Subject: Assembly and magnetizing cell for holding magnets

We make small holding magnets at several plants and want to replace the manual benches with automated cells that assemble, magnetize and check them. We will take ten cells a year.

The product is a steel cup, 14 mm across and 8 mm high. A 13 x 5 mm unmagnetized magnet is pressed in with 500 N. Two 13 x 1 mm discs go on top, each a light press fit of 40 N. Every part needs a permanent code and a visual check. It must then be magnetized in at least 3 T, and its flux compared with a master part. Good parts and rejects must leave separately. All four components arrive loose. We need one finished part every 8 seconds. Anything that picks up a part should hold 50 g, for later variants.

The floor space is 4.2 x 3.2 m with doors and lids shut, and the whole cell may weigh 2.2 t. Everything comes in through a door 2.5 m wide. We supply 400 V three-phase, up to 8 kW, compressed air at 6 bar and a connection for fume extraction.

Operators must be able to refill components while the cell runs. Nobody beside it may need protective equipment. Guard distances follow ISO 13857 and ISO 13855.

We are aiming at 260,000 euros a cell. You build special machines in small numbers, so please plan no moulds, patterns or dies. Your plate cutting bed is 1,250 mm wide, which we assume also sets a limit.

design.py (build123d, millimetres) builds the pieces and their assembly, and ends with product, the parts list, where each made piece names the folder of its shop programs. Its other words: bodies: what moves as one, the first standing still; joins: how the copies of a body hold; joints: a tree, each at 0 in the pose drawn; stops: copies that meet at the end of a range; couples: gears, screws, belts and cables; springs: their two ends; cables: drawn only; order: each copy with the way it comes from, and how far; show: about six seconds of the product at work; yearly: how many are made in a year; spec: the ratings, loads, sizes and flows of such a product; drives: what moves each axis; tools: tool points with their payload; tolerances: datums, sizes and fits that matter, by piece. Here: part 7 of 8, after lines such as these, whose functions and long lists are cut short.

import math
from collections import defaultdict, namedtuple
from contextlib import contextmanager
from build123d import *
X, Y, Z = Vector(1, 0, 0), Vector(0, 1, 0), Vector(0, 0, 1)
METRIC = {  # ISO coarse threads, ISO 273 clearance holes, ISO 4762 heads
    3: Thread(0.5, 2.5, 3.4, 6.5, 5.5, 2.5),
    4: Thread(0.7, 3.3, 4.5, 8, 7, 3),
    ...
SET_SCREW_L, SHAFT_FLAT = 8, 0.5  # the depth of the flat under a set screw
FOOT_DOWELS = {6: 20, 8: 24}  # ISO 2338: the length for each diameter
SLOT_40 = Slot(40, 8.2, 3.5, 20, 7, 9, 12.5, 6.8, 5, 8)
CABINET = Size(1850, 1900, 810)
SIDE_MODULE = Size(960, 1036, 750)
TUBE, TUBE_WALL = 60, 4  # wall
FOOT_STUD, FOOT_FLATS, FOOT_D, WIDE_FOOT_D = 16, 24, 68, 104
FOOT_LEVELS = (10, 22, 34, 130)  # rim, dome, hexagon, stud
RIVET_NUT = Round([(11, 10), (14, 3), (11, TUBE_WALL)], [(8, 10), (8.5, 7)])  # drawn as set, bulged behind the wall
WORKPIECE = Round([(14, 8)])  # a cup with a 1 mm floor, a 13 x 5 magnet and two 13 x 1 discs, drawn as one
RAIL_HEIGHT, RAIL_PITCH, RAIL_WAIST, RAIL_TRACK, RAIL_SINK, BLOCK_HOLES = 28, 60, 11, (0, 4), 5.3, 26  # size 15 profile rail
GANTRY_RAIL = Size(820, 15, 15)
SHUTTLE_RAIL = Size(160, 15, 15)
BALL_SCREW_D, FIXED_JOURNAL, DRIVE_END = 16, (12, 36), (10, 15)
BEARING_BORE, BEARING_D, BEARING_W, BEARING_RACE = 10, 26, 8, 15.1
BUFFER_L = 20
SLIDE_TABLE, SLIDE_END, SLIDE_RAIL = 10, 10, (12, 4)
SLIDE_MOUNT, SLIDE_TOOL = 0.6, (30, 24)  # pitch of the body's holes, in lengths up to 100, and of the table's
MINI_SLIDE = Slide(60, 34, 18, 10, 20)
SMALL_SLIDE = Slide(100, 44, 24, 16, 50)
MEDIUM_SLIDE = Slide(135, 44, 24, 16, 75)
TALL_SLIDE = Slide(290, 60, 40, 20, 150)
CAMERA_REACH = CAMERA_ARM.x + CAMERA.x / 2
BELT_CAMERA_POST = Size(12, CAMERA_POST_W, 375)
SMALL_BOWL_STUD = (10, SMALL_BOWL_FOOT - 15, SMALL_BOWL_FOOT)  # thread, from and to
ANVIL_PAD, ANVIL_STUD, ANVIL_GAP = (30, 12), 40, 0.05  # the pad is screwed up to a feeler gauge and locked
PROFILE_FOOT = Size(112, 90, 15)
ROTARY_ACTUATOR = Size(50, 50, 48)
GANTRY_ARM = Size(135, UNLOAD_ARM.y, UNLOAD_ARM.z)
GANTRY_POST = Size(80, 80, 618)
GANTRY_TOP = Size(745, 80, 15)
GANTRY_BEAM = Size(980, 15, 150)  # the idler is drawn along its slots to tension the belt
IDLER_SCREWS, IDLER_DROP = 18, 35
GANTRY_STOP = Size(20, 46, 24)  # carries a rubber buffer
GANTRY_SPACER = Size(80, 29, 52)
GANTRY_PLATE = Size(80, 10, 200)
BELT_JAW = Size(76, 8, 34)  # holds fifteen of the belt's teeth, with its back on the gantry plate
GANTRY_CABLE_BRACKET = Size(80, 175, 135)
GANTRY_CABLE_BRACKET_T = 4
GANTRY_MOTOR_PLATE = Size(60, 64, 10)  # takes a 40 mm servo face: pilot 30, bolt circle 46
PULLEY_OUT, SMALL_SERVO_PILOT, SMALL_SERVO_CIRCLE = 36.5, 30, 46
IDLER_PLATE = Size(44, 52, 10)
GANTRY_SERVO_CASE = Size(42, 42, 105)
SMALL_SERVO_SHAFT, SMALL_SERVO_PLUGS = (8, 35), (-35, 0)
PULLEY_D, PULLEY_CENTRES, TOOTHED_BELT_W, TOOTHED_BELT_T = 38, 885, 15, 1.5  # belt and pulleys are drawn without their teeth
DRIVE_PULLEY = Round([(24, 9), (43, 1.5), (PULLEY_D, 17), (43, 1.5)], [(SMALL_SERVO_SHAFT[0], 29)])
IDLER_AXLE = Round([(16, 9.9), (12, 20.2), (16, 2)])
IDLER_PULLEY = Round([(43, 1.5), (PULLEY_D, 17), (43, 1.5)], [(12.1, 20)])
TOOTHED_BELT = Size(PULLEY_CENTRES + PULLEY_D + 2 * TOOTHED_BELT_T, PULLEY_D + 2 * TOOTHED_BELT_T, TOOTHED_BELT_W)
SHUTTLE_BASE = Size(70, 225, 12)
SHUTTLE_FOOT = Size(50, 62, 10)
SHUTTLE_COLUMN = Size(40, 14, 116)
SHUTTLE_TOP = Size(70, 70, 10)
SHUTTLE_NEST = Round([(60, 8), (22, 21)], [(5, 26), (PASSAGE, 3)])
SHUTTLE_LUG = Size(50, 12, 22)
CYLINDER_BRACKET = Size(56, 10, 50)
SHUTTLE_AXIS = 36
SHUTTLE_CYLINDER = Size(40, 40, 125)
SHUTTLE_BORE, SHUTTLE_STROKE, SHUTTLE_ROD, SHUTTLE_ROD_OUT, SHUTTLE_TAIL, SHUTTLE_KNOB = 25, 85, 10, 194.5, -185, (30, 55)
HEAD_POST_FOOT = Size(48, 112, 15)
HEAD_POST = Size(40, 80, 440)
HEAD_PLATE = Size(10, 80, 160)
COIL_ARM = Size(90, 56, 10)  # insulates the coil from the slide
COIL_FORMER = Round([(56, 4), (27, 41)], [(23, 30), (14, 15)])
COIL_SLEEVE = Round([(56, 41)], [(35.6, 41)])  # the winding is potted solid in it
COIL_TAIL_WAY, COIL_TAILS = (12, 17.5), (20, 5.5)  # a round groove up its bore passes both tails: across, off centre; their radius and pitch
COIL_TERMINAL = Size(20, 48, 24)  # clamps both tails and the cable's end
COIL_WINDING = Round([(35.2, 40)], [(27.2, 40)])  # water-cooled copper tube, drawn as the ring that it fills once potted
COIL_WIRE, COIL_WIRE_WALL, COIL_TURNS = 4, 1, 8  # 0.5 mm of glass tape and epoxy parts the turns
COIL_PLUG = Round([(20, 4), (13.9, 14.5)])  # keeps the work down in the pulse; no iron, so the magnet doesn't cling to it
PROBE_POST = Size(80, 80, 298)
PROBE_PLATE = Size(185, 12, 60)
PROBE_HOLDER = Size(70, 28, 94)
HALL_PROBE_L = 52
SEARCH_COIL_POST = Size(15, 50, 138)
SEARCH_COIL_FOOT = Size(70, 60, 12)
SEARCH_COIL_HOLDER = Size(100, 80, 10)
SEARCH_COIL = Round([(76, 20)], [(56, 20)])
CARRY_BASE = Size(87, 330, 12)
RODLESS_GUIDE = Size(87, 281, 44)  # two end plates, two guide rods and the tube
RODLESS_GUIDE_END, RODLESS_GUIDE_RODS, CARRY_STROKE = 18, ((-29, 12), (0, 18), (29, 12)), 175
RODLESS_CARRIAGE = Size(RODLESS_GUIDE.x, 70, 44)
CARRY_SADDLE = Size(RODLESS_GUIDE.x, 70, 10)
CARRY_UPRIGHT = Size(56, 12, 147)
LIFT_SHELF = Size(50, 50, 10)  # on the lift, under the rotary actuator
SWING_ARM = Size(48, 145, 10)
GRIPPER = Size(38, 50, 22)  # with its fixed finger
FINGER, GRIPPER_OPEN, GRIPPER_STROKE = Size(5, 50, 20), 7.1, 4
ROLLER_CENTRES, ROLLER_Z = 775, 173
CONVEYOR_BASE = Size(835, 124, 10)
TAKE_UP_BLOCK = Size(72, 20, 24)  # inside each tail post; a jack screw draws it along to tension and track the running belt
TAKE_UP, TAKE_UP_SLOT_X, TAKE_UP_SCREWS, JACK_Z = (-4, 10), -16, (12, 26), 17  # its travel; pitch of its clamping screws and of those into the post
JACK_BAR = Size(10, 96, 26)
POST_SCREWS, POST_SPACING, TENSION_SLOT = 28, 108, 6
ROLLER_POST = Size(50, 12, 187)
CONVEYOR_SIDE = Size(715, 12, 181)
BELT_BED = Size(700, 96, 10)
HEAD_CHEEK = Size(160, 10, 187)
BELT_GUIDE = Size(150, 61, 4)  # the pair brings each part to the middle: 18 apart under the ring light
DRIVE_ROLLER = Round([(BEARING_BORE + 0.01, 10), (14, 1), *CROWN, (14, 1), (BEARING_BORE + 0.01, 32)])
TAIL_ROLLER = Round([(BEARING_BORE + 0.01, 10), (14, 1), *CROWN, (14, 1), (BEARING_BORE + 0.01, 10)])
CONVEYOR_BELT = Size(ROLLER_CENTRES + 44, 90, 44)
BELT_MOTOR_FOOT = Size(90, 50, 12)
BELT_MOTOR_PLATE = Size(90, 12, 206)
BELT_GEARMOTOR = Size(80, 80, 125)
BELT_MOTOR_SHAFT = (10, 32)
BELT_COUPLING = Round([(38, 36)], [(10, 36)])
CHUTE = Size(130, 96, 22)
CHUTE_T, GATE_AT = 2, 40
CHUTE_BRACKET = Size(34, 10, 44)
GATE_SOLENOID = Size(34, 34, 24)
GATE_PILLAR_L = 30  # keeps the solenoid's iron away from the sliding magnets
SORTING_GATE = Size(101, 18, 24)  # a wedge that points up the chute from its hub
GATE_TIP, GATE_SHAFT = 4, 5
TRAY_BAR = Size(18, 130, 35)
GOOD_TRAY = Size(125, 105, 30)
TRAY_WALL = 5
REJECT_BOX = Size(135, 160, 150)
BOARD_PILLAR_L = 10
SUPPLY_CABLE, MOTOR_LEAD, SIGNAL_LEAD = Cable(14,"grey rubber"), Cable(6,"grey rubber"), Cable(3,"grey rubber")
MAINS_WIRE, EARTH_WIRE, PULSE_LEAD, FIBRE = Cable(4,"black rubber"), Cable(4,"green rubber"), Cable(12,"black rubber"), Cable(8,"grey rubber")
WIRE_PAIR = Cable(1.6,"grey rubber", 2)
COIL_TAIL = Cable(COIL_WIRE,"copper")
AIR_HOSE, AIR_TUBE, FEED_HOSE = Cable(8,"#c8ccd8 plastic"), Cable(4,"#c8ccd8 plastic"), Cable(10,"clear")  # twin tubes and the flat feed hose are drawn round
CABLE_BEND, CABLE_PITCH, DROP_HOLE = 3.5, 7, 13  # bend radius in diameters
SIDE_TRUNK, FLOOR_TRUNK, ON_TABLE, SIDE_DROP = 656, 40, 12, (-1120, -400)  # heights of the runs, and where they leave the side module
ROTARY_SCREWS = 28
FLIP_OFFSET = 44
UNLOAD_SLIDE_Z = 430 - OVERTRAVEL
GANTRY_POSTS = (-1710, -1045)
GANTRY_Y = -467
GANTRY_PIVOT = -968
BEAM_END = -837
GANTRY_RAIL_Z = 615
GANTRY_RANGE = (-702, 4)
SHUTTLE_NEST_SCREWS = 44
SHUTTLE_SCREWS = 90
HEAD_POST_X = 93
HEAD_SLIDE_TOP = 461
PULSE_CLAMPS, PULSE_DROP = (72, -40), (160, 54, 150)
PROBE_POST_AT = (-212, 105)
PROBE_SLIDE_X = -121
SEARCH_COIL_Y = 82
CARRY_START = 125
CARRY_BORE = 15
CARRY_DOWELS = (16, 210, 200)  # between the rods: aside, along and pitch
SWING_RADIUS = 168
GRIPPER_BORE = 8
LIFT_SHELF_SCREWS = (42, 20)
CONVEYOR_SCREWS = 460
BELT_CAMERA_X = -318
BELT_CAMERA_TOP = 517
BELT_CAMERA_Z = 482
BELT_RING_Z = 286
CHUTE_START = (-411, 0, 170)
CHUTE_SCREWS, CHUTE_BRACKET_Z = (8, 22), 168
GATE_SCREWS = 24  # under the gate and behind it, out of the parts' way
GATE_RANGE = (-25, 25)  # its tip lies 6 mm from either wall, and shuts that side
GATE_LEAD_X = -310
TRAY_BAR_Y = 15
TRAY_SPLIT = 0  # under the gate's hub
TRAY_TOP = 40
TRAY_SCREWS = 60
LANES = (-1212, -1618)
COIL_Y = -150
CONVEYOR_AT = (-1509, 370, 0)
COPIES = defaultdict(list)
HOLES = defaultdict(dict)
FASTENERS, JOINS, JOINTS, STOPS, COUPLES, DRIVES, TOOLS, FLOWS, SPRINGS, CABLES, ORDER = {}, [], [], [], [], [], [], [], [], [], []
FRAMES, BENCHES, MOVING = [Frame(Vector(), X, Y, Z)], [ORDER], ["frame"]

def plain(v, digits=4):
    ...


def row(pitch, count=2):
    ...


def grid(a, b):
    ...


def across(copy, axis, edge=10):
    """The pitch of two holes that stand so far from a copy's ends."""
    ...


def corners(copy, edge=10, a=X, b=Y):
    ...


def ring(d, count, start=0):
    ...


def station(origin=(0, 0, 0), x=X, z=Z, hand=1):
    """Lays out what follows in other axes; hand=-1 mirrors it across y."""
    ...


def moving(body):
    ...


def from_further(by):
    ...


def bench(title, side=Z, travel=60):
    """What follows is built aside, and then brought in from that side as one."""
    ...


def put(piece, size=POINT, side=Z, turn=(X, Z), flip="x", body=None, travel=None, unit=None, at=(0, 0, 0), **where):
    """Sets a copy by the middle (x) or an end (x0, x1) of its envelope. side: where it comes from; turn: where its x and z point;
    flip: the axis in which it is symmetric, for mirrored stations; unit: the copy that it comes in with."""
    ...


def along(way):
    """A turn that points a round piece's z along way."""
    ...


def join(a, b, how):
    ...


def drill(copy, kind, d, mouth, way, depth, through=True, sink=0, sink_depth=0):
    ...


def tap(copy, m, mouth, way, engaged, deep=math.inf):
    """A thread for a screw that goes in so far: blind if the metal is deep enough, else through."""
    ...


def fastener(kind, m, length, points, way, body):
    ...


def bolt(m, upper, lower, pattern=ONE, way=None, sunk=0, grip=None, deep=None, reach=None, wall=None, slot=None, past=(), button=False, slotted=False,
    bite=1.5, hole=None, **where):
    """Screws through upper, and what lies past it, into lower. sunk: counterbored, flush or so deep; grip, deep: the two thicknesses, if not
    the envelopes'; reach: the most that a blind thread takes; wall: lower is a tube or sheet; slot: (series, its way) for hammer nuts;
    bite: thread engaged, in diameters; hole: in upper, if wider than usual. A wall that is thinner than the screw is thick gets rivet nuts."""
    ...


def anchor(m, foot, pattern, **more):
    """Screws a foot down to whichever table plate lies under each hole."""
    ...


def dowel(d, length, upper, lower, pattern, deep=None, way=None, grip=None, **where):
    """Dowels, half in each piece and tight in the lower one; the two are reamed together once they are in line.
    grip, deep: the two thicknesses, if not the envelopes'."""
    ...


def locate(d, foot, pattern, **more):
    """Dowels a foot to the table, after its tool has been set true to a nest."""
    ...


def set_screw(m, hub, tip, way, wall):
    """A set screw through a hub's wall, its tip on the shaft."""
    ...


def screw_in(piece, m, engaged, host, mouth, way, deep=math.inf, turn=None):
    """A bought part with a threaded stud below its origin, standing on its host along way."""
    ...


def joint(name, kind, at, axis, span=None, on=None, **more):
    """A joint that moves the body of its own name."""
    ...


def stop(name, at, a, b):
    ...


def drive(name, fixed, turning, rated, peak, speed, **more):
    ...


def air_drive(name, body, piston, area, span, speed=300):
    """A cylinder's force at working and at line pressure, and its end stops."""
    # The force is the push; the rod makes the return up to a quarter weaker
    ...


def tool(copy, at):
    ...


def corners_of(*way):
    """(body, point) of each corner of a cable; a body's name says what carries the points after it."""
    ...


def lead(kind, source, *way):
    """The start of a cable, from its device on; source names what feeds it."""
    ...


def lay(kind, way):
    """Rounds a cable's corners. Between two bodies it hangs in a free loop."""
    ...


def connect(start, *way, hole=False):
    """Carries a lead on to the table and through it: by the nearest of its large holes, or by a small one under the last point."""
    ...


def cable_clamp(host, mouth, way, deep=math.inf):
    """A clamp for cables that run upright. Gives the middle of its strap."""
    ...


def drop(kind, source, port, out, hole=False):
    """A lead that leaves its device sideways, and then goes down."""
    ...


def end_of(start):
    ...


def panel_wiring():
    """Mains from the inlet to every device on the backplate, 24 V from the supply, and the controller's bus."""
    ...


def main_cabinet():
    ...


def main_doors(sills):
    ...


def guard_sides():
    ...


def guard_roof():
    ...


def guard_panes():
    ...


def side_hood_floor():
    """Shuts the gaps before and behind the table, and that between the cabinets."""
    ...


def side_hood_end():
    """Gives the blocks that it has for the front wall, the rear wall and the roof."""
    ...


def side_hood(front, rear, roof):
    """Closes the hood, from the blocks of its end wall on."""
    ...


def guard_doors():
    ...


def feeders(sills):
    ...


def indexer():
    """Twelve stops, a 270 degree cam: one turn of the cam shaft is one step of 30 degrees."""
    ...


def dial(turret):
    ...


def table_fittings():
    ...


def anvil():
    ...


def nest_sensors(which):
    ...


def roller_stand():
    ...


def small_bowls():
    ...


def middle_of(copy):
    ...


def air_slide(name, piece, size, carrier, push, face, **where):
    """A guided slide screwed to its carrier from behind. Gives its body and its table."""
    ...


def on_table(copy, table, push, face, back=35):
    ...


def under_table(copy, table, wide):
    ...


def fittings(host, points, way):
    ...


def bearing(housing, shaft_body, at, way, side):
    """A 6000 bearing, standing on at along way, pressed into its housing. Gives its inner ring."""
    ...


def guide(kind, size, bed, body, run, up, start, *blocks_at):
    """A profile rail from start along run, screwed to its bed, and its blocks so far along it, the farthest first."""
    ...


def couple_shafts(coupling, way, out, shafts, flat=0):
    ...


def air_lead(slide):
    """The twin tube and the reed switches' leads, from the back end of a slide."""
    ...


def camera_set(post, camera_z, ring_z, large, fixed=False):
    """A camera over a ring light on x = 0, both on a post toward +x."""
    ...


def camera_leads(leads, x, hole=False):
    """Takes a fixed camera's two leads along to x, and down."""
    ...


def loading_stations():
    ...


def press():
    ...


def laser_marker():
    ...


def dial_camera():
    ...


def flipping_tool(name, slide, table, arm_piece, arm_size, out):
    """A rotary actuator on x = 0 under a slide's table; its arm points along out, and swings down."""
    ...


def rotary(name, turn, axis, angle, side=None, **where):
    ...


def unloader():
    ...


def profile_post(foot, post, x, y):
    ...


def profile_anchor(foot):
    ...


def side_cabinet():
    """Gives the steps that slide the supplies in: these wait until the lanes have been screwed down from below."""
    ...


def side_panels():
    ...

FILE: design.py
def gantry():
    """x and y are the cell's own; z = 0 is the side table."""
    posts = []
    for x in GANTRY_POSTS:
        with bench("gantry post"):
            foot, post = profile_post(("Profile foot", PROFILE_FOOT), ("Gantry post", GANTRY_POST), x, GANTRY_Y)
        profile_anchor(foot)
        posts.append(post)
    top = put("Gantry top", GANTRY_TOP, x0=posts[0].x0, y=GANTRY_Y, z0=post.z1)
    for post in posts:
        bolt(8, top, post, grid(X * SLOT_40.cell, Y * SLOT_40.cell), sunk=True)
    carriage = GANTRY_PIVOT + FLIP_OFFSET
    with bench("gantry beam", Y):
        beam = put("Gantry beam", GANTRY_BEAM, x1=BEAM_END, y0=top.y1, z1=top.z1 + 2)
        start = carriage + GANTRY_SPACER.x / 2 + 8 - GANTRY_RAIL.x
        [block] = guide("Gantry", GANTRY_RAIL, beam,"gantry", X, Y, Vector(start, beam.y1, GANTRY_RAIL_Z), carriage - start)
        for hole in list(HOLES["Gantry beam"].values()):  # the rail's holes are tapped right through
            tap(beam, hole.d, beam.spot(*hole.at), -Y, GANTRY_BEAM.y, GANTRY_BEAM.y)
        spacer = put("Gantry spacer", GANTRY_SPACER, side=Y, x=carriage, y0=block.y1, z=block.z, body="gantry")
        bolt(4, spacer, block, grid(X * BLOCK_HOLES, Z * BLOCK_HOLES), sunk=14, reach=5)
        limits = []
        for end, way in zip(GANTRY_RANGE, (-1, 1)):
            face = carriage + end + way * GANTRY_SPACER.x / 2
            with bench("end stop", Y):
                block_end = put("Gantry stop", GANTRY_STOP, turn=(X * way, Z * way), x=face + way * (BUFFER_L + GANTRY_STOP.x / 2), y0=beam.y1,
                    z=spacer.z1 - 6)
                buffer = screw_in("Buffer", 4, 6, block_end, (face + way * BUFFER_L, block_end.y1 - 8, block_end.z), X * -way)
            bolt(6, beam, block_end, sunk=True)
            stop("gantry", end, spacer, buffer)
            limits.append(face - way)
        switches = [screw_in("Limit switch", 5, 8, beam, (x, beam.y1, spacer.z0 + 4), Y, GANTRY_BEAM.y) for x in (*limits,
            limits[0] + GANTRY_SPACER.x)]
        belt_z = beam.z - IDLER_DROP + IDLER_PLATE.z / 2 + IDLER_PULLEY.z
        idler_at = Vector(beam.x1 - IDLER_PLATE.x / 2, beam.y1 + PULLEY_OUT, belt_z)
        drive_at = idler_at - X * PULLEY_CENTRES
        with bench("idler", Y):
            ledge = put("Idler plate", IDLER_PLATE, x=idler_at.X, y0=beam.y1, z1=belt_z - IDLER_PULLEY.z)
            axle = put("Idler axle", IDLER_AXLE, at=idler_at, z0=ledge.z1)
            idler = put("Idler pulley", IDLER_PULLEY, at=idler_at, body="idler", unit=axle)
            bolt(6, axle, ledge)
        bracket = put("Gantry motor plate", GANTRY_MOTOR_PLATE, side=Y, x=drive_at.X, y0=beam.y1, z1=ledge.z1 - 1)
        bolt(5, beam, ledge, row(X * IDLER_SCREWS), sunk=True, slotted=True)
        bolt(5, beam, bracket, row(across(bracket, X, 7)), sunk=True)
        servo = put("Gantry servo case", GANTRY_SERVO_CASE, side=-Z, at=drive_at, z1=bracket.z0)
        rotor = put("Gantry servo rotor", at=middle_of(servo), body="gantry pulley", unit=servo)
        bolt(3, bracket, servo, ring(SMALL_SERVO_CIRCLE, 4, 45), sunk=True)
        pulley = put("Drive pulley", DRIVE_PULLEY, at=drive_at, z1=idler.z1, body="gantry pulley", travel=30)
        flat = SMALL_SERVO_SHAFT[0] / 2 - SHAFT_FLAT
        set_screw(4, pulley, (drive_at.X, drive_at.Y + flat, pulley.z0 + 4.5), Y, DRIVE_PULLEY.outside[0][0] / 2 - flat)
        belt = put("Toothed belt", TOOTHED_BELT, at=(drive_at + idler_at) / 2)
        belt.step["in_place"] = "wound"  # it is endless, and slips over the pulleys while the idler is slack
        with moving("gantry"):
            jaw = put("Belt jaw", BELT_JAW, side=-Y, x=carriage, y1=spacer.y1, z=belt_z)
            jaw.step["path"] = [plain(-Y * BELT_JAW.y), plain(-Z * GANTRY_BEAM.z)]
            with bench("gantry slide", Y):
                plate = put("Gantry plate", GANTRY_PLATE, x=carriage, y0=spacer.y1, z1=spacer.z1 + 4)
                slide, table = air_slide("gantry lift","Medium slide", MEDIUM_SLIDE, plate, -Z, Y, x=carriage, y0=plate.y1,
                    z0=UNLOAD_SLIDE_Z + CABINET.z - SIDE_MODULE.z)
                hook = put("Gantry cable bracket", GANTRY_CABLE_BRACKET, side=Y, turn=(X, -Z), x=carriage, y1=plate.y1 + GANTRY_CABLE_BRACKET_T,
                    z0=slide.z1 + 3)
                bolt(4, hook, plate, row(across(hook, X)), Y, button=True, y=plate.y1)
            bolt(5, plate, spacer, row(across(spacer, X, 9)))
            bolt(3, plate, jaw, grid(across(jaw, X, 8), across(jaw, Z, 4.5)))
    for post in posts:
        bolt(6, beam, post, row(X * SLOT_40.cell), sunk=True, slot=(SLOT_40, Z), z=(belt_z + GANTRY_RAIL_Z) / 2)
    bolt(5, beam, top, row(across(top, X, 90) / 3, 4), sunk=True)
    joint("gantry","slide", middle_of(block), X, GANTRY_RANGE)
    joint("gantry pulley","hinge", drive_at, Z)
    joint("idler","hinge", idler_at, Z)
    COUPLES.append({"follows":"gantry pulley","drive":"gantry","ratio":-360 / (math.pi * PULLEY_D),"between":[pulley.name, jaw.name],
        "belt":belt.name})
    COUPLES.append({"follows":"idler","drive":"gantry pulley","between":[idler.name, pulley.name],"belt":belt.name})
    drive("gantry", servo, rotor, 75, 150, 600)  # 1.5 N m at a radius of 19 mm; the drive limits the peak to twice that
    with station((GANTRY_PIVOT, 0, 0)):
        leads = flipping_tool("gantry flip", slide, table,"Gantry arm", GANTRY_ARM, X)
    edge = cable_clamp(top, (top.x0, top.y, top.z), -X).X
    for k, switch in enumerate(switches):  # along the beam, behind the belt
        x, y, z = switch.spot(0, 0, 3 + SIGNAL_LEAD.d * k) - Z * 3
        connect(lead(SIGNAL_LEAD,"Controller", (x, y, z), (x, y, z - 22), (beam.x0, y, z - 22), (beam.x0, y, ON_TABLE), (beam.x0, y + 100, ON_TABLE)),
            hole=True)
    for k, start in enumerate(leads):  # a rolling loop, fixed at the middle of the travel
        x, y, _ = end_of(start)
        lane, high, low = top.y + AIR_TUBE.d * (k - 1), hook.z1 + 6, top.z1 + 20
        connect(start,"gantry", (x, y, high), (hook.x, lane, high), (hook.x0 - 5, lane, high),"frame", (carriage + GANTRY_RANGE[0] / 2, lane, low),
            (edge, lane, low), (edge, lane, ON_TABLE), hole=True)
    for z, kind in zip(SMALL_SERVO_PLUGS, (SIGNAL_LEAD, MOTOR_LEAD)):
        drop(kind,"Servo drive", servo.spot(GANTRY_SERVO_CASE.x / 2 + 20, 0, z), X * (8 * kind.d))


def shuttle(name):
    """Carries the part from under the gantry to under the coil, which is at x = y = 0."""
    with bench("shuttle"):
        base = put("Shuttle base", SHUTTLE_BASE, y0=-SHUTTLE_ROD_OUT - SHUTTLE_FOOT.y / 2 - SHUTTLE_LUG.y + SHUTTLE_CYLINDER.z / 2, z0=0)
        overrun = (SHUTTLE_RAIL.x - SHUTTLE_STROKE) / 2
        [block] = guide("Shuttle", SHUTTLE_RAIL, base, name, -Y, Z, Vector(0, overrun, base.z1), overrun)
        with moving(name):
            with bench("shuttle column"):
                foot = put("Shuttle foot", SHUTTLE_FOOT, z0=block.z1)
                column = put("Shuttle column", SHUTTLE_COLUMN, z0=foot.z1)
                bolt(5, foot, column, row(across(column, X, 9)), sunk=True)
            bolt(4, foot, block, grid(X * BLOCK_HOLES, Y * BLOCK_HOLES), sunk=6.5, reach=5)
            top = put("Shuttle top", SHUTTLE_TOP, z0=column.z1)
            bolt(5, top, column, row(across(column, X, 9)), sunk=True)
            nest = put("Shuttle nest", SHUTTLE_NEST, z0=top.z1)
            bolt(4, nest, top, ring(SHUTTLE_NEST_SCREWS, 4, 45), sunk=True, grip=SHUTTLE_NEST.outside[0][1])
        with bench("shuttle cylinder", -Y, 20):
            bracket = put("Cylinder bracket", CYLINDER_BRACKET, y0=base.y0, z0=base.z1)
            cylinder = put("Shuttle cylinder", SHUTTLE_CYLINDER, side=-Y, turn=along(Y), y1=base.y0, z=SHUTTLE_AXIS, travel=SHUTTLE_ROD_OUT)
            piston = put("Shuttle piston", turn=along(Y), at=middle_of(cylinder), body=name, unit=cylinder)
            bolt(4, bracket, cylinder, corners(cylinder, 6, X, Z))
            fittings(cylinder, [middle_of(cylinder) + X * cylinder.x1 + spot for spot in row(across(cylinder, Y, 7))], X)
            lug = put("Shuttle lug", SHUTTLE_LUG, side=Y, y1=foot.y0, z1=foot.z1, body=name)
            tap(lug, 8, (0, lug.y0, SHUTTLE_AXIS), Y, SHUTTLE_LUG.y, SHUTTLE_LUG.y)
        bolt(4, base, bracket, row(across(bracket, X, 6)), sunk=True, y=bracket.y + 0.5)
        bolt(4, lug, foot, row(across(lug, X, 5)))
    anchor(5, base, grid(across(base, X, 7), Y * SHUTTLE_SCREWS), sunk=True, y=base.y0 + 70)
    locate(6, base, row(across(base, X, 7) + Y * (SHUTTLE_SCREWS - 30)), y=base.y0 + 70)
    joint(name,"slide", middle_of(block), Y, (-SHUTTLE_STROKE, 0))
    air_drive(name, cylinder, piston, math.pi * (SHUTTLE_BORE**2 - SHUTTLE_ROD**2) / 4, (-SHUTTLE_STROKE, 0), 200)
    drop(SIGNAL_LEAD,"Valve terminal", (cylinder.x1, cylinder.y, cylinder.z), X * 30)
    for fitting in COPIES["Speed fitting"][-2:]:
        drop(AIR_TUBE,"Valve terminal", fitting.spot(0, 0, 26), X * 30)


def coil_head(name):
    """Eight turns at 17 kA give about 3.3 T in the bore; the plug's screw draws the coil up against its arm."""
    with bench("coil head", travel=100):
        plate = put("Head plate", HEAD_PLATE, x1=HEAD_POST_X - HEAD_POST.x / 2, z1=HEAD_SLIDE_TOP)
        slide, table = air_slide(name,"Medium slide", MEDIUM_SLIDE, plate, -Z, -X, x1=plate.x0, z1=plate.z1)
        with moving(name):
            with bench("coil", -Z):
                former = put("Coil former", COIL_FORMER, z1=table.z0 - COIL_ARM.z)
                winding = put("Coil winding", COIL_WINDING, z0=former.z0 + COIL_FORMER.outside[0][1], travel=60)
                join(winding, former,"glue")
                join(put("Coil sleeve", COIL_SLEEVE, turn=(-X, Z), z1=former.z1, travel=60), winding,"glue")
                arm = put("Coil arm", COIL_ARM, x0=former.x0, z0=former.z1)
                plug = put("Coil plug", COIL_PLUG, side=-Z, z0=former.z0 + COIL_FORMER.inside[0][1] - COIL_PLUG.outside[0][1], travel=60)
                bolt(5, arm, plug, way=Z, sunk=True, bite=2, z=plug.z1)
                clamp = put("Coil terminal", COIL_TERMINAL, x0=arm.x0, z0=arm.z1)
                bolt(4, clamp, arm, row(across(clamp, Y, 6)))
                for y, z in zip(row(COIL_TAILS[1]), (winding.z0 + COIL_WIRE / 2, winding.z1 - COIL_WIRE / 2)):
                    top = Vector(-COIL_TAILS[0], y, arm.z1)
                    drill(arm,"clear", COIL_WIRE, top, -Z, COIL_ARM.z)
                    lay(COIL_TAIL, corners_of((top.X, y, z), top))
            under_table(arm, table, Y)
        with bench("head post", X):
            foot, post = profile_post(("Head post foot", HEAD_POST_FOOT), ("Head post", HEAD_POST), HEAD_POST_X, 0)
        bolt(8, post, plate, grid(Y * SLOT_40.cell, across(plate, Z, 20)), sunk=SLOT_40.deep + 2)
    profile_anchor(foot)
    x, y, z = end_of(air_lead(slide))
    connect(air_lead(slide), (x, y, z + 30), (foot.x1 + 4, 0, z + 30), (foot.x1 + 4, 0, ON_TABLE), hole=True)
    upper, lower = (cable_clamp(plate, (plate.x, plate.y1, plate.z + z), Y) for z in PULSE_CLAMPS)
    gland, down = clamp.spot(0, 0, COIL_TERMINAL.z), Vector(PULSE_DROP)
    # Go and return are coaxial, so the pulse doesn't throw the cable; it carries the cooling water too
    connect(lead(PULSE_LEAD,"Pulse supply", name, gland, gland + Z * MEDIUM_SLIDE.stroke,"frame", upper + Z * 10, (lower.X, lower.Y, down.Z), down),
        hole=True)


def flux_probe(name):
    """The work lies pole face down. The search coil under its way reads the flux against a master part's; the Hall probe only tells the polarity."""
    with bench("probe", travel=100):
        plate = put("Probe plate", PROBE_PLATE, x0=PROBE_POST_AT[0] - PROBE_POST.x / 2, y1=PROBE_POST_AT[1] - PROBE_POST.y / 2,
            z1=PROFILE_FOOT.z + PROBE_POST.z)
        slide, table = air_slide(name,"Small slide", SMALL_SLIDE, plate, X, -Y, x1=PROBE_SLIDE_X, y1=plate.y0, z=plate.z)
        holder = put("Probe holder", PROBE_HOLDER, side=-Y, x1=-HALL_PROBE_L - SMALL_SLIDE.stroke, y1=table.y0, z1=table.z1 - 3, body=name)
        on_table(holder, table, X, -Y)
        probe = screw_in("Hall probe", 6, 8, holder, (holder.x1, 0, holder.z0 + 8), X)
        with bench("probe post", Y):
            foot, post = profile_post(("Profile foot", PROFILE_FOOT), ("Probe post", PROBE_POST), *PROBE_POST_AT)
        bolt(8, post, plate, row(X * SLOT_40.cell))
    profile_anchor(foot)
    with bench("search coil"):
        holder = put("Search coil holder", SEARCH_COIL_HOLDER, x=-8, y=SEARCH_COIL_Y, z0=SEARCH_COIL_FOOT.z + SEARCH_COIL_POST.z)
        coil = put("Search coil", SEARCH_COIL, side=-Z, y=holder.y, z1=holder.z0)
        bolt(3, holder, coil, ring(SEARCH_COIL.x - 10, 2))
        post = put("Search coil post", SEARCH_COIL_POST, side=-Z, x1=coil.x0 - 2, y=holder.y, z1=holder.z0)
        bolt(5, holder, post, row(across(post, Y)), sunk=True)
        foot = put("Search coil foot", SEARCH_COIL_FOOT, side=-Z, x1=post.x1 + 10, y=holder.y, z0=0)
        bolt(5, foot, post, row(across(post, Y)), sunk=True)
    anchor(6, foot, row(across(foot, Y, 12)), sunk=True, x=foot.x0 + 15)
    connect(air_lead(slide), end_of(air_lead(slide)) - X * 30)
    root, down = probe.spot(0, 0, 5) - Y * 4, Vector(slide.x1 + 60, -80, 0)
    connect(lead(SIGNAL_LEAD,"Pulse supply", name, root, root - Y * 20,"frame", down + Z * 150, down + Z * ON_TABLE))
    drop(WIRE_PAIR,"Pulse supply", (coil.x1, coil.y, coil.z), X * 14)


def belt_loader(lane):
    """A gripper on a swing arm lifts the part out of the shuttle's nest, lowers it over the search coil, and sets it on the belt."""
    carry, lift, swing, grip = lane + " carry", lane + " lift", lane + " swing", lane + " grip"
    with bench("belt loader", travel=100):
        base = put("Carry base", CARRY_BASE, y0=CARRY_START, z0=0)
        rods = put("Rodless guide", RODLESS_GUIDE, y0=base.y0 + 3, z0=base.z1)
        carriage = put("Rodless carriage", RODLESS_CARRIAGE, y0=rods.y0 + RODLESS_GUIDE_END, z=rods.z + 2, body=carry, unit=rods)
        bolt(5, base, rods, grid(across(rods, X, 28), across(rods, Y, RODLESS_GUIDE_END / 2)), sunk=True)
        joint(carry,"slide", middle_of(carriage), Y, (0, CARRY_STROKE))
        air_drive(carry, rods, carriage, math.pi * CARRY_BORE**2 / 4, (0, CARRY_STROKE))
        with moving(carry):
            with bench("upright"):
                saddle = put("Carry saddle", CARRY_SADDLE, y=carriage.y, z0=carriage.z1)
                upright = put("Carry upright", CARRY_UPRIGHT, y0=SWING_RADIUS + ROTARY_ACTUATOR.y / 2 + 2, z0=saddle.z1)
                bolt(5, saddle, upright, row(across(upright, X)), sunk=True)
            bolt(5, saddle, carriage, corners(saddle, 8), sunk=True, reach=8)
            level = upright.z1 + 5 - ROTARY_ACTUATOR.z - LIFT_SHELF.z
            slide, table = air_slide(lift,"Mini slide", MINI_SLIDE, upright, Z, -Y, y1=upright.y0, z1=level - SLIDE_END - 1)
        with moving(lift):
            shelf = put("Lift shelf", LIFT_SHELF, y=SWING_RADIUS, z0=level)
            bolt(4, shelf, table, row(X * SLIDE_TOOL[1]), Z, sunk=True, deep=SLIDE_END, y=table.y)
            actuator, flange = rotary(swing, (X, Z), Z, 180, y=SWING_RADIUS, z0=shelf.z1)
            JOINTS[-1]["after"] = {carry:CARRY_STROKE}
            bolt(4, shelf, actuator, grid(X * LIFT_SHELF_SCREWS[0], Y * LIFT_SHELF_SCREWS[1]), reach=7)
        with moving(swing):
            arm = put("Swing arm", SWING_ARM, y0=flange.y - SWING_ARM.x / 2, z0=flange.z1)
            bolt(4, arm, flange, row(X * ROTARY_SCREWS), sunk=True)
            hand = put("Gripper", GRIPPER, side=-Z, y1=flange.y + SWING_RADIUS + WORKPIECE.x / 2 - FINGER.y, z1=arm.z0)
            jaw = put("Gripper jaw", at=middle_of(hand), body=grip, unit=hand)
            bolt(4, arm, hand, row(across(hand, X, 9)), sunk=True, reach=7, y=hand.y0 + 10)
            for way in (X, -X):
                fittings(hand, [middle_of(hand) + way * hand.x1], way)
            joint(grip,"slide", middle_of(hand), -X, (0, GRIPPER_STROKE))
            air_drive(grip, hand, jaw, math.pi * GRIPPER_BORE**2 / 4, (0, GRIPPER_STROKE), 50)
            tool(hand, (0, flange.y + SWING_RADIUS, hand.z0))
    anchor(6, base, row(across(base, X, 14)), sunk=True, y=base.y1 - 20)
    plate = COPIES["Side table"][0]  # the arm covers the base's near end, which is screwed and dowelled from below
    bolt(6, plate, base, row(across(base, X, 14)), y=base.y0 + 40)
    from_further(TUBE)
    dowel(6, FOOT_DOWELS[6], plate, base, row(Y * CARRY_DOWELS[2]), x=CARRY_DOWELS[0], y=base.y0 + CARRY_DOWELS[1])
    from_further(TUBE)
    drop(SIGNAL_LEAD,"Valve terminal", (rods.x1, rods.y0 + RODLESS_GUIDE_END / 2, rods.z + 12), X * 32, hole=True)
    for y in (rods.y0 + RODLESS_GUIDE_END / 2, rods.y1 - RODLESS_GUIDE_END / 2):
        drop(AIR_TUBE,"Valve terminal", (rods.x1, y, rods.z), X * 32, hole=True)
    down = Vector(base.x1 + 40, actuator.y + CARRY_STROKE / 2 + 25, 0)
    port, fitting = Vector(actuator.x1, actuator.y, actuator.z), COPIES["Speed fitting"][-2].spot(0, 0, 19) + Z * 7.5
    over = Vector(actuator.x1 + 25, actuator.y - 30, arm.z1 + 30)
    lift_port, switches = Vector(slide.x1, slide.y, slide.z0 + 15), Vector(hand.x1, hand.y0 + 8, hand.z)
    ways = [(AIR_TUBE, lift, port, port + X * 10), (AIR_TUBE, swing, fitting, fitting + Z * 20, lift, over, over - Z * 70),
        (AIR_TUBE, carry, lift_port, lift_port + X * 30), (SIGNAL_LEAD, lift, port - Z * 12, port + (10, 0, -12)),
        (SIGNAL_LEAD, swing, switches, switches + X * 22, switches + (22, 0, 28), lift, over + X * 6, over + (6, 0, -70))]
    for k, (kind, *way) in enumerate(ways):
        foot = down + X * (CABLE_PITCH * k)
        connect(lead(kind,"Valve terminal", *way,"frame", foot + Z * 60, foot + Z * ON_TABLE), hole=True)

def take_up(base, posts):
    bar = put("Jack bar", JACK_BAR, side=X, x0=base.x1, z0=0)
    bolt(4, bar, base, row(across(bar, Y, 20)))
    for post, way in zip(posts, (Y, -Y)):
        shoe = put("Take up block", TAKE_UP_BLOCK, side=-way, at=way * (abs(post.y) - (ROLLER_POST.y + TAKE_UP_BLOCK.y) / 2), x1=bar.x0 - TAKE_UP[1] - 2,
            z0=base.z1, travel=20)
        bolt(4, shoe, post, row(X * TAKE_UP_SCREWS[1]), x=post.x, z=shoe.z1 - 6)
        bolt(6, shoe, base, row(X * TAKE_UP_SCREWS[0]), slotted=True, x=shoe.x + TAKE_UP_SLOT_X + sum(TAKE_UP) / 2)
        tap(shoe, 5, (shoe.x1, shoe.y, JACK_Z), -X, 8 + TAKE_UP[1])
        bolt(5, bar, shoe, way=X, x=shoe.x1, y=shoe.y, z=JACK_Z)


def conveyor():
    """x = 0 is midway between the rollers; the belt runs toward -x."""
    with bench("conveyor", travel=100):
        base = put("Conveyor base", CONVEYOR_BASE, z0=0)
        rollers, posts = [], []
        for name, piece, size, x in (("belt","Drive roller", DRIVE_ROLLER, -ROLLER_CENTRES / 2),
            ("tail roller","Tail roller", TAIL_ROLLER, ROLLER_CENTRES / 2)):
            with bench("roller"):
                rollers.append(put(piece, size, turn=along(-Y), x=x, y1=TAIL_ROLLER.z / 2, z=ROLLER_Z, body=name))
                for way in (Y, -Y):
                    with bench("roller post", way):
                        posts.append(put("Roller post", ROLLER_POST, turn=(way.cross(Z), Z), at=way * (POST_SPACING / 2) + X * x, z0=base.z1))
                        join(bearing(posts[-1], name, Vector(x, 0, ROLLER_Z) + way * ((POST_SPACING - ROLLER_POST.y) / 2), way, -way), rollers[-1],
                            "press")
            joint(name,"hinge", (x, 0, ROLLER_Z), -Y)
        for post in posts[:2]:
            bolt(5, base, post, row(X * POST_SCREWS), sunk=True)
        take_up(base, posts[2:])
        belt = put("Conveyor belt", CONVEYOR_BELT, z=ROLLER_Z)
        belt.step["in_place"] = "wound"  # it is endless, and goes over the rollers before their posts are screwed down
        bed = put("Belt bed", BELT_BED, side=Y, z1=rollers[0].z1, travel=120)
        for way in (Y, -Y):
            wall = put("Conveyor side", CONVEYOR_SIDE, side=way, turn=(way.cross(Z), Z), at=way * (POST_SPACING / 2), z0=base.z1)
            bolt(5, base, wall, row(across(wall, X, 60)), sunk=True)
            bolt(4, wall, bed, row(across(bed, X, 170)))
            cheek = put("Head cheek", HEAD_CHEEK, side=way, at=way * ((POST_SPACING + CONVEYOR_SIDE.y + HEAD_CHEEK.y) / 2), x0=wall.x0 - 2,
                z0=base.z1)
            bolt(5, cheek, wall, row(across(cheek, X, 30)))
            funnel = put("Belt guide", BELT_GUIDE, turn=(X, X.cross(way)), at=way * (abs(cheek.y) + (HEAD_CHEEK.y - BELT_GUIDE.y) / 2), x1=cheek.x1,
                z0=cheek.z1)
            bolt(3, funnel, cheek, row(across(funnel, X, 30)), button=True)
    COUPLES.append({"follows":"tail roller","drive":"belt","between":[rollers[1].name, rollers[0].name],"belt":belt.name})
    bolt(6, COPIES["Side table"][0], base, row(X * CONVEYOR_SCREWS), y=-25)
    cheek = COPIES["Head cheek"][0]
    with station((BELT_CAMERA_X, cheek.y1 - CAMERA_REACH, 0), Y):
        with bench("belt camera", X):
            post = put("Belt camera post", BELT_CAMERA_POST, x0=CAMERA_REACH, z1=BELT_CAMERA_TOP)
            camera_leads(camera_set(post, BELT_CAMERA_Z, BELT_RING_Z, True), -CONVEYOR_BASE.y + 30)
        bolt(5, post, cheek, grid(across(post, Y, 15), Z * 30), sunk=True)
    belt_drive(rollers[0])
    return posts[:2]


def belt_drive(roller):
    axis = Vector(roller.x, 0, ROLLER_Z)
    coupling = put("Belt coupling", BELT_COUPLING, side=-Y, turn=along(Y), at=axis, y=roller.y0 - 2, body="belt", travel=25)
    with bench("belt motor", -Y, 25):
        plate = put("Belt motor plate", BELT_MOTOR_PLATE, x=axis.X, y1=coupling.y0 - 4, z0=BELT_MOTOR_FOOT.z)
        foot = put("Belt motor foot", BELT_MOTOR_FOOT, side=-Z, x=axis.X, y0=plate.y0 - 4, z0=0)
        bolt(6, foot, plate, row(across(plate, X, 15)), sunk=True)
        motor = put("Belt gearmotor", BELT_GEARMOTOR, side=-Y, turn=along(Y), at=axis, y1=plate.y0)
        shaft = put("Belt motor shaft", turn=along(Y), at=middle_of(motor), body="belt", unit=motor)
        bolt(5, plate, motor, corners(motor, 10, X, Z), sunk=True)
    anchor(6, foot, row(across(foot, X, 12)), sunk=True, y=foot.y1 - 14)
    couple_shafts(coupling, Y, Z, (BELT_MOTOR_SHAFT[0], BEARING_BORE))
    drive("belt", motor, shaft, 2, 2.3, 520)  # 1300 rpm / 15
    drop(MAINS_WIRE,"Belt relay", (motor.x1, motor.y1 - 30, motor.z), X * 30)


def sorter(posts):
    """A chute with a gate that sends each part to the tray or to the reject box. The gate turns at its lower end, and swings its tip across the stream."""
    brackets = [put("Chute bracket", CHUTE_BRACKET, side=-X, at=way * ((CHUTE.y + CHUTE_BRACKET.y) / 2), x1=posts[0].x0, z=CHUTE_BRACKET_Z)
        for way in (Y, -Y)]
    for bracket, post in zip(brackets, posts):
        bolt(4, bracket, post, row(across(bracket, Z, 6)), sunk=10)
    with station(CHUTE_START, -(X + Z).normalized(), (Z - X).normalized()):
        with bench("chute", (X + Z).normalized()):
            solenoid = put("Gate solenoid", GATE_SOLENOID, x=CHUTE.x / 2 + GATE_AT, z1=-GATE_PILLAR_L)
            shaft = put("Gate shaft", turn=(-Y, Z), at=middle_of(solenoid), body="gate", unit=solenoid)
            spots = [spot + X * solenoid.x for spot in row(X * GATE_SCREWS)]
            for spot in spots:
                screw_in("Board pillar", 3, 5, solenoid, spot + Z * solenoid.z1, Z)
                for rise in range(BOARD_PILLAR_L, GATE_PILLAR_L, BOARD_PILLAR_L):  # each is screwed into the last
                    put("Board pillar", at=spot + Z * (solenoid.z1 + rise), travel=15)
            chute = put("Chute", CHUTE, x0=0, z0=0)
            for spot in spots:
                drill(chute,"clear", METRIC[3].clear, spot, Z, CHUTE_T)
            fastener("Button screw", 3, 8, [spot + Z * CHUTE_T for spot in spots], Z,"frame")
            gate = put("Sorting gate", SORTING_GATE, x1=solenoid.x + SORTING_GATE.y / 2, z0=2 * CHUTE_T, body="gate")
            flat = GATE_SHAFT / 2 - SHAFT_FLAT
            set_screw(4, gate, (solenoid.x + flat, 0, gate.z), X, SORTING_GATE.y / 2 - flat)
        for bracket, way in zip(brackets, (Y, -Y)):
            bolt(3, chute, bracket, [X * x for x in CHUTE_SCREWS], way, grip=CHUTE_T, button=True, x=0, z=13)
        joint("gate","hinge", middle_of(solenoid), Z, GATE_RANGE)
        drive("gate", solenoid, shaft, 0.03, 0.06, 500)
        start = lead(WIRE_PAIR,"Controller", (solenoid.x, solenoid.y1, solenoid.z), (solenoid.x, 80, solenoid.z))
    _, y, z = end_of(start)
    connect(start, (GATE_LEAD_X, y, z))


def trays():
    table = COPIES["Side table"][0]
    with bench("tray", -X):
        bar = put("Tray bar", TRAY_BAR, x0=table.x0, y=TRAY_BAR_Y, z0=0)
        tray = put("Good tray", GOOD_TRAY, side=-X, x1=bar.x0, y0=TRAY_SPLIT, z1=TRAY_TOP)
        bolt(4, tray, bar, row(Y * (TRAY_SCREWS - 20)), grip=TRAY_WALL, z=bar.z1 - 5)
    anchor(5, bar, row(across(bar, Y, 8)), sunk=13)
    box = put("Reject box", REJECT_BOX, side=-X, x1=table.x0, y1=TRAY_SPLIT - 1, z1=TRAY_TOP)
    rail = COPIES["Side button rail"][0]
    bolt(4, box, rail, row(Y * TRAY_SCREWS), grip=TRAY_WALL, wall=TUBE_WALL, button=True, z=rail.z)


def side_module():
    """Gives the corner blocks of the hood's end wall, which goes on before the chute passes through it."""
    supplies = side_cabinet()
    side_hood_floor()
    with station((0, 0, SIDE_MODULE.z)):
        for lane, x in zip(("inner","outer"), LANES):
            with station((x, COIL_Y, 0)):
                shuttle(lane + " shuttle")
                coil_head(lane + " coil")
                flux_probe(lane + " probe")
                belt_loader(lane)
        with station(CONVEYOR_AT):
            head_posts = conveyor()
        gantry()
        BENCHES[-1].extend(supplies)
        side_panels()
        with station(CONVEYOR_AT):
            trays()
            blocks = side_hood_end()
            sorter(head_posts)
    return blocks


lower_rails = main_cabinet()
output_flange = indexer()
table_fittings()
anvil()
nest_sensors(slice(1, None))
dial(output_flange)
guard_sides()
roller_stand()
press()
dial_camera()
unloader()
loading_stations()
nest_sensors(slice(1))  # it stands before the first escapement's screws
laser_marker()
small_bowls()
hood_blocks = side_module()
guard_roof()
guard_panes()
side_hood(*hood_blocks)
feeders(lower_rails)
main_doors(lower_rails)
panel_wiring()
guard_doors()


# ==== The product

AL, EXTRUDED, STEEL, ACETAL = "aluminium 6061-T6", "aluminium 6063-T6", "mild steel S235", "acetal (POM)"
CLEAR, LIGHT, GREY = "anodised aluminium", "#fafafa anodised", "#85817d anodised"
BLUE, NAVY, DARK = "#9aa0bc anodised", "#46465a anodised", "#3a3638 anodised"
WHITE, SLATE, BEIGE = "#ececec paint", "#6e7184 paint", "#dfdad3 paint"

HINGE = "torque hinge 60 x 56, adjustable up to 8 N m, with a stop at 100 deg"
BOWL_DRIVE = "vibratory bowl drive 340, 230 V 400 W"
SMALL_BOWL_UNIT = "small bowl feeder 185 with dust lid, 230 V 40 W"
INDEXER = "globoidal cam indexing gearbox, centres 110, 12 stops, 200 N m"
DIAL_MOTOR = "worm geared motor 20:1 with brake and torque limiter, 400 V 0.75 kW, hollow shaft 25"
SERVO = "AC servo 60 mm, 230 V 400 W, 1.27 N m, 17-bit encoder"
SMALL_SERVO = "geared AC servo 40 mm, 230 V 100 W, 5:1, 1.5 N m, 17-bit encoder"
STEPPER = "closed-loop stepper 57 mm with double-ended hollow shaft, 24 V 4 A, 2 N m"
BELT_MOTOR = "geared motor 80 mm, 230 V 25 W, 15:1, with thermal protector"
LASER = "fibre laser marking head 20 W with scanner and 110 mm field lens"
GATE = "bistable rotary solenoid 24 V 6 W, 50 deg, long stainless shaft"
THRUST_PAIR = "matched pair of angular contact bearings 7001 DB"
FOCUS_SET = "lead screw Tr16 x 4 with flanged bronze nut, ends machined"
IDLER = "idler pulley HTD 5M, 24 teeth, on ball bearings"
ROTARY = "rack and pinion rotary air actuator size 10, 0.9 N m, with shock absorbers, two reed switches"
RODLESS = "guided rodless air cylinder 15 x 175, two reed switches"
GRIPPER_AIR = "gripper air cylinder, bore 8, stroke 4, two reed switches"
PRESS_AIR = "short air cylinder 40 x 35 with long rod, M10, two reed switches"
SHUTTLE_AIR = "air cylinder 25 x 85 with through rod and stroke knob, two reed switches"
SLIDE_10, SLIDE_16, SLIDE_16_LONG, SLIDE_20 = (f"air cylinder with slide table {s.bore} x {s.stroke}, two reed switches" for s in (MINI_SLIDE,
    SMALL_SLIDE, MEDIUM_SLIDE, TALL_SLIDE))
LINEAR_GUIDE = "linear guide size 15, 11.4 kN a block, rail cut to length"
BALL_SCREW = "ball screw set 16 x 10, 10.8 kN, cut to length, ends machined"


def made(folder, material, finish):
    return {"folder":folder,"material":material,"finish":finish}


def male(d, start, end, pitch=None):
    return [{"male":True,"d":d,"pitch":pitch or METRIC[d].pitch,"from":[0, 0, start],"to":[0, 0, end]}]


def female(d, start, end, pitch=None):
    return [{**male(d, start, end, pitch)[0],"male":False}]


def bought(piece, sold_as, finish, grams, threads=(), **more):
    tapped = [{**female(h.d, 0, 0)[0],"from":list(h.at),"to":plain(Vector(h.at) + Vector(h.way) * h.depth)} for h in HOLES[piece].values() if h.kind == "tap"]
    return {"bought":sold_as,"finish":finish,"grams":grams, **({"threads":[*threads, *tapped]} if threads or tapped else {}), **more}


LOCK_THREAD = male(FIXED_JOURNAL[0], 22, FIXED_JOURNAL[1], 1)

PIECES = {
    "Foot plate": made("foot_plate", STEEL, WHITE),
    "Main leg": made("main_leg", STEEL, WHITE),
    "Main rail": made("main_rail", STEEL, WHITE),
    "Button rail": made("button_rail", STEEL, WHITE),
    "End button rail": made("end_button_rail", STEEL, WHITE),
    "Main end rail": made("main_end_rail", STEEL, WHITE),
    "Main tie rail": made("main_tie_rail", STEEL, WHITE),
    "Cross member": made("cross_member", STEEL, WHITE),
    "Mullion": made("mullion", STEEL, WHITE),
    "Service mullion": made("service_mullion", STEEL, WHITE),
    "Corner gusset": made("corner_gusset", STEEL, WHITE),
    "Levelling foot": bought("Levelling foot", "steel machine foot with M16 stud, 68 mm base, 1000 kg", "zinc steel", 520,
        male(FOOT_STUD, *FOOT_LEVELS[2:])),
    "Wide foot": bought("Wide foot", "steel machine foot with M16 stud, 104 mm base, 1500 kg", "zinc steel", 950, male(FOOT_STUD, *FOOT_LEVELS[2:])),
    "Foot nut": bought("Foot nut", "ISO4035 M16", "zinc steel", 18),
    "Front table": made("front_table", STEEL, BEIGE),
    "Rear table": made("rear_table", STEEL, BEIGE),
    "Front door": made("front_door", "steel DC01", WHITE),
    "End door": made("end_door", "steel DC01", WHITE),
    "Door catch": bought("Door catch", "magnet door holder 60 N in a screw-on case", "white plastic", 30),
    "Door pull": bought("Door pull", "die-cast flush pull for a 120 x 25 cut-out, with a hole for a lock screw", WHITE, 90),
    "Door lug": made("door_lug", STEEL, WHITE),
    "Rivet nut": bought("Rivet nut", "knurled rivet nut M8 with flush head", "zinc steel", 6, female(8, -RIVET_NUT.z / 2, 1.5), set=True),
    "Guard post": made("guard_post", EXTRUDED, CLEAR),
    "Guard mid post": made("guard_mid_post", EXTRUDED, CLEAR),
    "Guard front sill": made("guard_front_sill", EXTRUDED, CLEAR),
    "Guard end sill": made("guard_end_sill", EXTRUDED, CLEAR),
    "Guard front rail": made("guard_front_rail", EXTRUDED, CLEAR),
    "Guard end rail": made("guard_end_rail", EXTRUDED, CLEAR),
    "Guard crossbar": made("guard_crossbar", EXTRUDED, CLEAR),
    "Guard half bar": made("guard_half_bar", EXTRUDED, CLEAR),
    "Crossing stud": bought("Crossing stud", "ROD M8x80", "zinc steel", 25),
    "Hammer nut M4": bought("Hammer nut M4", "quarter-turn nut M4 for a 6 mm slot", "zinc steel", 2, female(4, -4, 2)),
    "Hammer nut M6": bought("Hammer nut M6", "quarter-turn nut M6 for an 8 mm slot", "zinc steel", 4, female(6, -4.5, 3)),
    "Front pane": made("front_pane", "PC", "clear"),
    "End pane": made("end_pane", "PC", "clear"),
    "Rear pane": made("rear_pane", "PC", "clear"),
    "Left pane": made("left_pane", "PC", "clear"),
    "Roof pane": made("roof_pane", "PC", "clear"),
    "Side hood front": made("side_hood_front", "PC", "clear"),
    "Side hood rear": made("side_hood_rear", "PC", "clear"),
    "Side hood end": made("side_hood_end", "PC", "clear"),
    "Side hood roof": made("side_hood_roof", "PC", "clear"),
    "Side hood floor": made("side_hood_floor", "PC", "clear"),
    "Guard door": made("guard_door", "PC", "clear"),
    "Drag cover": made("drag_cover", "PC", "clear"),
    "Corner block": made("corner_block", AL, CLEAR),
    "Door stile": made("door_stile", AL, CLEAR),
    "Door switch": bought("Door switch", "safety door switch with guard locking, 1000 N, locked without power, transponder coded, two channels, 24 V 0.15 A",
        "#8c9098 plastic", 160),
    "Door striker": bought("Door striker", "coded ball striker for a guard door", "#8c9098 plastic", 40),
    "Shroud plate": made("shroud_plate", AL, CLEAR),
    "Beam cover": bought("Beam cover", "telescopic spiral spring cover 90, 40 to 400 long, stainless, 30 to 60 N", "stainless steel", 900,
        material="spring steel"),
    "Stand foot plate": made("stand_foot_plate", STEEL, WHITE),
    "Stand leg": made("stand_leg", STEEL, WHITE),
    "Stand rail": made("stand_rail", STEEL, WHITE),
    "Stand top": made("stand_top", STEEL, WHITE),
    "Stand panel": made("stand_panel", "steel DC01", WHITE),
    "Stand door": made("stand_door", "steel DC01", WHITE),
    "Stand tie": made("stand_tie", STEEL, WHITE),
    "Hood post": made("hood_post", EXTRUDED, CLEAR),
    "Hood sill": made("hood_sill", EXTRUDED, CLEAR),
    "Hood rail": made("hood_rail", EXTRUDED, CLEAR),
    "Hood panel": made("hood_panel", "ABS", "#eeeeee plastic"),
    "Hood outlet panel": made("hood_outlet_panel", "ABS", "#eeeeee plastic"),
    "Lid frame": made("lid_frame", AL, LIGHT),
    "Lid panel": made("lid_panel", "ABS", "#eeeeee plastic"),
    "Lid stop": made("lid_stop", AL, CLEAR),
    "Lid handle": bought("Lid handle", "bow handle, 120 centres, tapped M5", "chrome", 110),
    "Hinge fixed leaf": bought("Hinge fixed leaf", HINGE, "zinc steel", 45),
    "Hinge lid leaf": bought("Hinge lid leaf", HINGE, "zinc steel", 35),
    "Feeder base": bought("Feeder base", BOWL_DRIVE, "#6f7a8c paint", 43900),
    "Feeder bowl": bought("Feeder bowl", "feeder bowl 500 with spiral track and outlet, tooled for 14 mm parts", "aluminium", 4500),
    "Feeder controller": bought("Feeder controller", "vibratory feeder controller 230 V 5 A, two fused channels with run inputs", "#50545c paint", 1200),
    "Dial": made("dial", AL, LIGHT),
    "Nest plate": made("nest_plate", AL, CLEAR),
    "Nest insert": made("nest_insert", ACETAL, "#2c7a18 plastic"),
    "Workpiece": bought("Workpiece", "magnet cup assembly 14 x 8", "blackened steel", 8, prop=True),
    "Open workpiece": bought("Open workpiece", "cup 14 x 8 with its magnet", "blackened steel", 7, prop=True),
    "Indexer housing": bought("Indexer housing", INDEXER, "#d0d0d4 paint", 45000),
    "Indexer turret": bought("Indexer turret", INDEXER, "ground steel", 9000),
    "Indexer cam": bought("Indexer cam", INDEXER, "ground steel", 3522),
    "Dial gearmotor": bought("Dial gearmotor", DIAL_MOTOR, "#5d6878 paint", 19000),
    "Worm wheel shaft": bought("Worm wheel shaft", DIAL_MOTOR, "bronze", 1200),
    "Dwell cam": made("dwell_cam", STEEL, "zinc steel"),
    "Dwell switch": bought("Dwell switch", "inductive proximity switch 24 V PNP, block type, range 5", "#d08a20 plastic", 60),
    "Bin": made("bin", "PETG", "#d8381a plastic"),
    "Front bin": made("front_bin", "PETG", "#d8381a plastic"),
    "Sensor post": made("sensor_post", STEEL, "#85817d paint"),
    "Short sensor post": made("short_sensor_post", STEEL, "#85817d paint"),
    "Nest sensor": bought("Nest sensor", "photoelectric sensor 24 V PNP, 1 mm spot, background suppression", "black plastic", 25),
    "Short base": made("short_base", EXTRUDED, CLEAR),
    "Middle base": made("middle_base", EXTRUDED, CLEAR),
    "Long base": made("long_base", EXTRUDED, CLEAR),
    "Module spine": made("module_spine", AL, CLEAR),
    "Dark base": made("short_base", EXTRUDED, NAVY),
    "Idle plate": made("idle_plate", AL, GREY),
    "Short cover": made("short_cover", EXTRUDED, CLEAR),
    "Middle cover": made("middle_cover", EXTRUDED, CLEAR),
    "Long cover": made("long_cover", EXTRUDED, CLEAR),
    "Dark cover": made("short_cover", EXTRUDED, NAVY),
    "Motor plate": made("motor_plate", AL, GREY),
    "Bearing block": made("bearing_block", AL, CLEAR),
    "Bearing cap": made("bearing_cap", STEEL, "zinc steel"),
    "Tie sleeve": made("tie_sleeve", EXTRUDED, "aluminium"),
    "Slider": made("slider", AL, CLEAR),
    "Motor cover": made("motor_cover", "PETG", "#8e8e8e plastic"),
    "Dark motor cover": made("motor_cover", "PETG", "#46465a plastic"),
    "Short rail": bought("Short rail", LINEAR_GUIDE, "ground steel", 510),
    "Middle rail": bought("Middle rail", LINEAR_GUIDE, "ground steel", 630),
    "Long rail": bought("Long rail", LINEAR_GUIDE, "ground steel", 950),
    "Gantry rail": bought("Gantry rail", LINEAR_GUIDE, "ground steel", 1190),
    "Shuttle rail": bought("Shuttle rail", LINEAR_GUIDE, "ground steel", 230),
    "Rail block": bought("Rail block", LINEAR_GUIDE, "ground steel", 180),
    "Short ball screw": bought("Short ball screw", BALL_SCREW, "bright steel", 560, LOCK_THREAD),
    "Ball nut": bought("Ball nut", BALL_SCREW, "grey steel", 241),
    "Middle ball screw": bought("Middle ball screw", BALL_SCREW, "bright steel", 690, LOCK_THREAD),
    "Long ball screw": bought("Long ball screw", BALL_SCREW, "bright steel", 1010, LOCK_THREAD),
    "Thrust outer ring": bought("Thrust outer ring", THRUST_PAIR, "ground steel", 28),
    "Thrust inner ring": bought("Thrust inner ring", THRUST_PAIR, "ground steel", 14),
    "Screw lock nut": bought("Screw lock nut", "precision bearing nut M12 x 1 with collar", "blackened steel", 18, female(12, -1, 7, 1)),
    "Bearing outer ring": bought("Bearing outer ring", "BEARING 6000", "ground steel", 13),
    "Bearing inner ring": bought("Bearing inner ring", "BEARING 6000", "ground steel", 6),
    "Servo coupling": bought("Servo coupling", "disc coupling 30 x 34, bores 10 and 14, 4 N m", "aluminium", 55),
    "Servo case": bought("Servo case", SERVO, "aluminium", 1050),
    "Servo rotor": bought("Servo rotor", SERVO, "bright steel", 350),
    "Buffer": bought("Buffer", "rubber end stop 12 x 20 with M4 stud", "black rubber", 5, male(4, -6, 0)),
    "Limit switch": bought("Limit switch", "inductive proximity switch 24 V PNP with M5 stud, range 2 on all metals", "#d08a20 plastic", 8,
        male(5, -8, 0)),
    "Post foot": made("post_foot", AL, GREY),
    "Post": made("post", AL, GREY),
    "Post rib": made("post_rib", AL, GREY),
    "Dark post": made("post", AL, DARK),
    "Dark post rib": made("post_rib", AL, DARK),
    "Cable tray": made("cable_tray", "aluminium 5052-H32", CLEAR),
    "Cable bracket": made("cable_bracket", "aluminium 5052-H32", CLEAR),
    "Mini slide": bought("Mini slide", SLIDE_10, "aluminium", 110),
    "Mini slide table": bought("Mini slide table", SLIDE_10, "aluminium", 70),
    "Small slide": bought("Small slide", SLIDE_16, "#8f93a8 paint", 330),
    "Small slide table": bought("Small slide table", SLIDE_16, "aluminium", 190),
    "Medium slide": bought("Medium slide", SLIDE_16_LONG, "#b4b6c4 paint", 430),
    "Medium slide table": bought("Medium slide table", SLIDE_16_LONG, "aluminium", 240),
    "Tall slide": bought("Tall slide", SLIDE_20, "aluminium", 1500),
    "Tall slide table": bought("Tall slide table", SLIDE_20, "aluminium", 650),
    "Speed fitting": bought("Speed fitting", "one-way flow control M5 for 4 mm tube", "#1c9a20 plastic", 8, male(5, -4, 0)),
    "Carriage plate": made("carriage_plate", AL, GREY),
    "Box side": made("box_side", AL, GREY),
    "Box front": made("box_front", AL, GREY),
    "Pick arm": made("pick_arm", AL, CLEAR),
    "Tamp arm": made("tamp_arm", AL, CLEAR),
    "Suction nozzle": bought("Suction nozzle", "suction pad 10 on a sprung, non-rotating stem, stroke 10, 3 N, M6 with sealing ring", "brass", 18, male(6, -8, 0)),
    "Tube fitting": bought("Tube fitting", "push-in fitting M6 for 4 mm tube", "brass", 4, male(6, -4, 0)),
    "Tamping pin": made("tamping_pin", "stainless steel 303", "stainless steel"),
    "Turn plate": made("turn_plate", AL, CLEAR),
    "Turn shelf": made("turn_shelf", AL, GREY),
    "Turn rib": made("turn_rib", AL, CLEAR),
    "Stepper case": bought("Stepper case", STEPPER, "#8a8682 paint", 1150),
    "Stepper rotor": bought("Stepper rotor", STEPPER, "bright steel", 350),
    "Turn nozzle": made("turn_nozzle", AL, CLEAR),
    "Nozzle ring": bought("Nozzle ring", "O-ring 4 x 1 NBR", "black rubber", 0.02, material="rubber NBR"),
    "Union cap": made("union_cap", AL, CLEAR),
    "Union seal": bought("Union seal", "radial shaft seal 8 x 16 x 7 NBR", "black rubber", 2, material="rubber NBR"),
    "Wide carriage plate": made("wide_carriage_plate", AL, GREY),
    "Cross plate": made("cross_plate", AL, CLEAR),
    "Drag arm": made("drag_arm", AL, CLEAR),
    "Drag rib": made("drag_rib", AL, CLEAR),
    "Drag finger": made("drag_finger", "stainless steel 303", "stainless steel"),
    "Drag pad": bought("Drag pad", "sprung plunger with polyurethane tip 5, stroke 6, 3 N, M6", "brass", 10, male(6, -8, 0)),
    "Camera": bought("Camera", "GigE camera 29 mm with 25 mm C-mount lens, PoE 3 W", "aluminium", 170),
    "Camera arm": made("camera_arm", AL, CLEAR),
    "Large ring light": bought("Large ring light", "LED ring light 135, 24 V 10 W", "#1f5a12 paint", 330),
    "Small ring light": bought("Small ring light", "LED ring light 95, 24 V 6 W", "#1f6a12 paint", 200),
    "Large ring holder": made("large_ring_holder", AL, LIGHT),
    "Small ring holder": made("small_ring_holder", AL, LIGHT),
    "Camera portal": made("camera_portal", AL, CLEAR),
    "Camera post": made("camera_post", AL, GREY),
    "Camera post rib": made("camera_post_rib", AL, GREY),
    "Camera post foot": made("camera_post_foot", AL, GREY),
    "Belt camera post": made("belt_camera_post", AL, CLEAR),
    "Vibrator foot": made("vibrator_foot", AL, CLEAR),
    "Vibrator stud": made("vibrator_stud", "stainless steel 303", "stainless steel"),
    "Vibrator deck": made("vibrator_deck", AL, BLUE),
    "Linear vibrator": bought("Linear vibrator", "linear feeder drive 140, 230 V 25 W", "#98a0bc paint", 3200),
    "Small vibrator foot": made("small_vibrator_foot", AL, LIGHT),
    "Small vibrator stud": made("small_vibrator_stud", "stainless steel 303", "stainless steel"),
    "Small vibrator deck": made("small_vibrator_deck", AL, LIGHT),
    "Small linear vibrator": bought("Small linear vibrator", "linear feeder drive 100, 230 V 12 W", "#a8a4b0 paint", 1400),
    "Long track": made("long_track", AL, LIGHT),
    "Middle track": made("middle_track", AL, LIGHT),
    "Short track": made("short_track", AL, LIGHT),
    "Short track cover": made("short_track_cover", AL, LIGHT),
    "Long track cover": made("long_track_cover", AL, LIGHT),
    "Middle track cover": made("middle_track_cover", AL, LIGHT),
    "Pedestal foot": made("pedestal_foot", AL, CLEAR),
    "Separator base": made("separator_base", AL, CLEAR),
    "Pedestal": made("pedestal", AL, CLEAR),
    "Pick block": made("pick_block", AL, CLEAR),
    "Disc block": made("disc_block", AL, CLEAR),
    "Disc cover": made("disc_cover", AL, LIGHT),
    "Short guide plate": made("short_guide_plate", AL, LIGHT),
    "Long guide plate": made("long_guide_plate", AL, LIGHT),
    "Escapement shelf": made("escapement_shelf", AL, LIGHT),
    "Escapement finger": made("escapement_finger", AL, CLEAR),
    "Separator cheek": made("separator_cheek", AL, CLEAR),
    "Prop base": made("prop_base", AL, LIGHT),
    "Guide prop": made("guide_prop", AL, CLEAR),
    "Vacuum ejector": bought("Vacuum ejector", "vacuum ejector with filter and switch, 24 V", "#77737a plastic", 160),
    "Fibre amplifier": bought("Fibre amplifier", "fibre sensor amplifier 24 V", "black plastic", 60),
    "Valve guard": made("valve_guard", "aluminium 5052-H32", CLEAR),
    "Roller foot": made("roller_foot", AL, CLEAR),
    "Roller cheek": made("roller_cheek", AL, CLEAR),
    "Guide roller": made("guide_roller", ACETAL, "#d8d8d8 plastic"),
    "Roller pin": made("roller_pin", "stainless steel 303", "stainless steel"),
    "Outrigger block": made("outrigger_block", STEEL, "zinc steel"),
    "Outrigger plate": made("outrigger_plate", STEEL, BEIGE),
    "Bowl flange": made("bowl_flange", AL, GREY),
    "Bowl post": made("bowl_post", AL, BLUE),
    "Small bowl": bought("Small bowl", SMALL_BOWL_UNIT, "#8a90ac paint", 5900, male(*SMALL_BOWL_STUD)),
    "Small bowl lid": bought("Small bowl lid", SMALL_BOWL_UNIT, "#dfe6fb plastic", 100),
    "Press foot": made("press_foot", AL, GREY),
    "Anvil post": made("anvil_post", STEEL, "zinc steel"),
    "Anvil pad": bought("Anvil pad", "adjustable rest pad M16 x 40 with ground face", "blackened steel", 135, male(FOOT_STUD, -ANVIL_STUD, 0)),
    "Press upright": made("press_upright", STEEL, "blackened steel"),
    "Press plate": made("press_plate", AL, CLEAR),
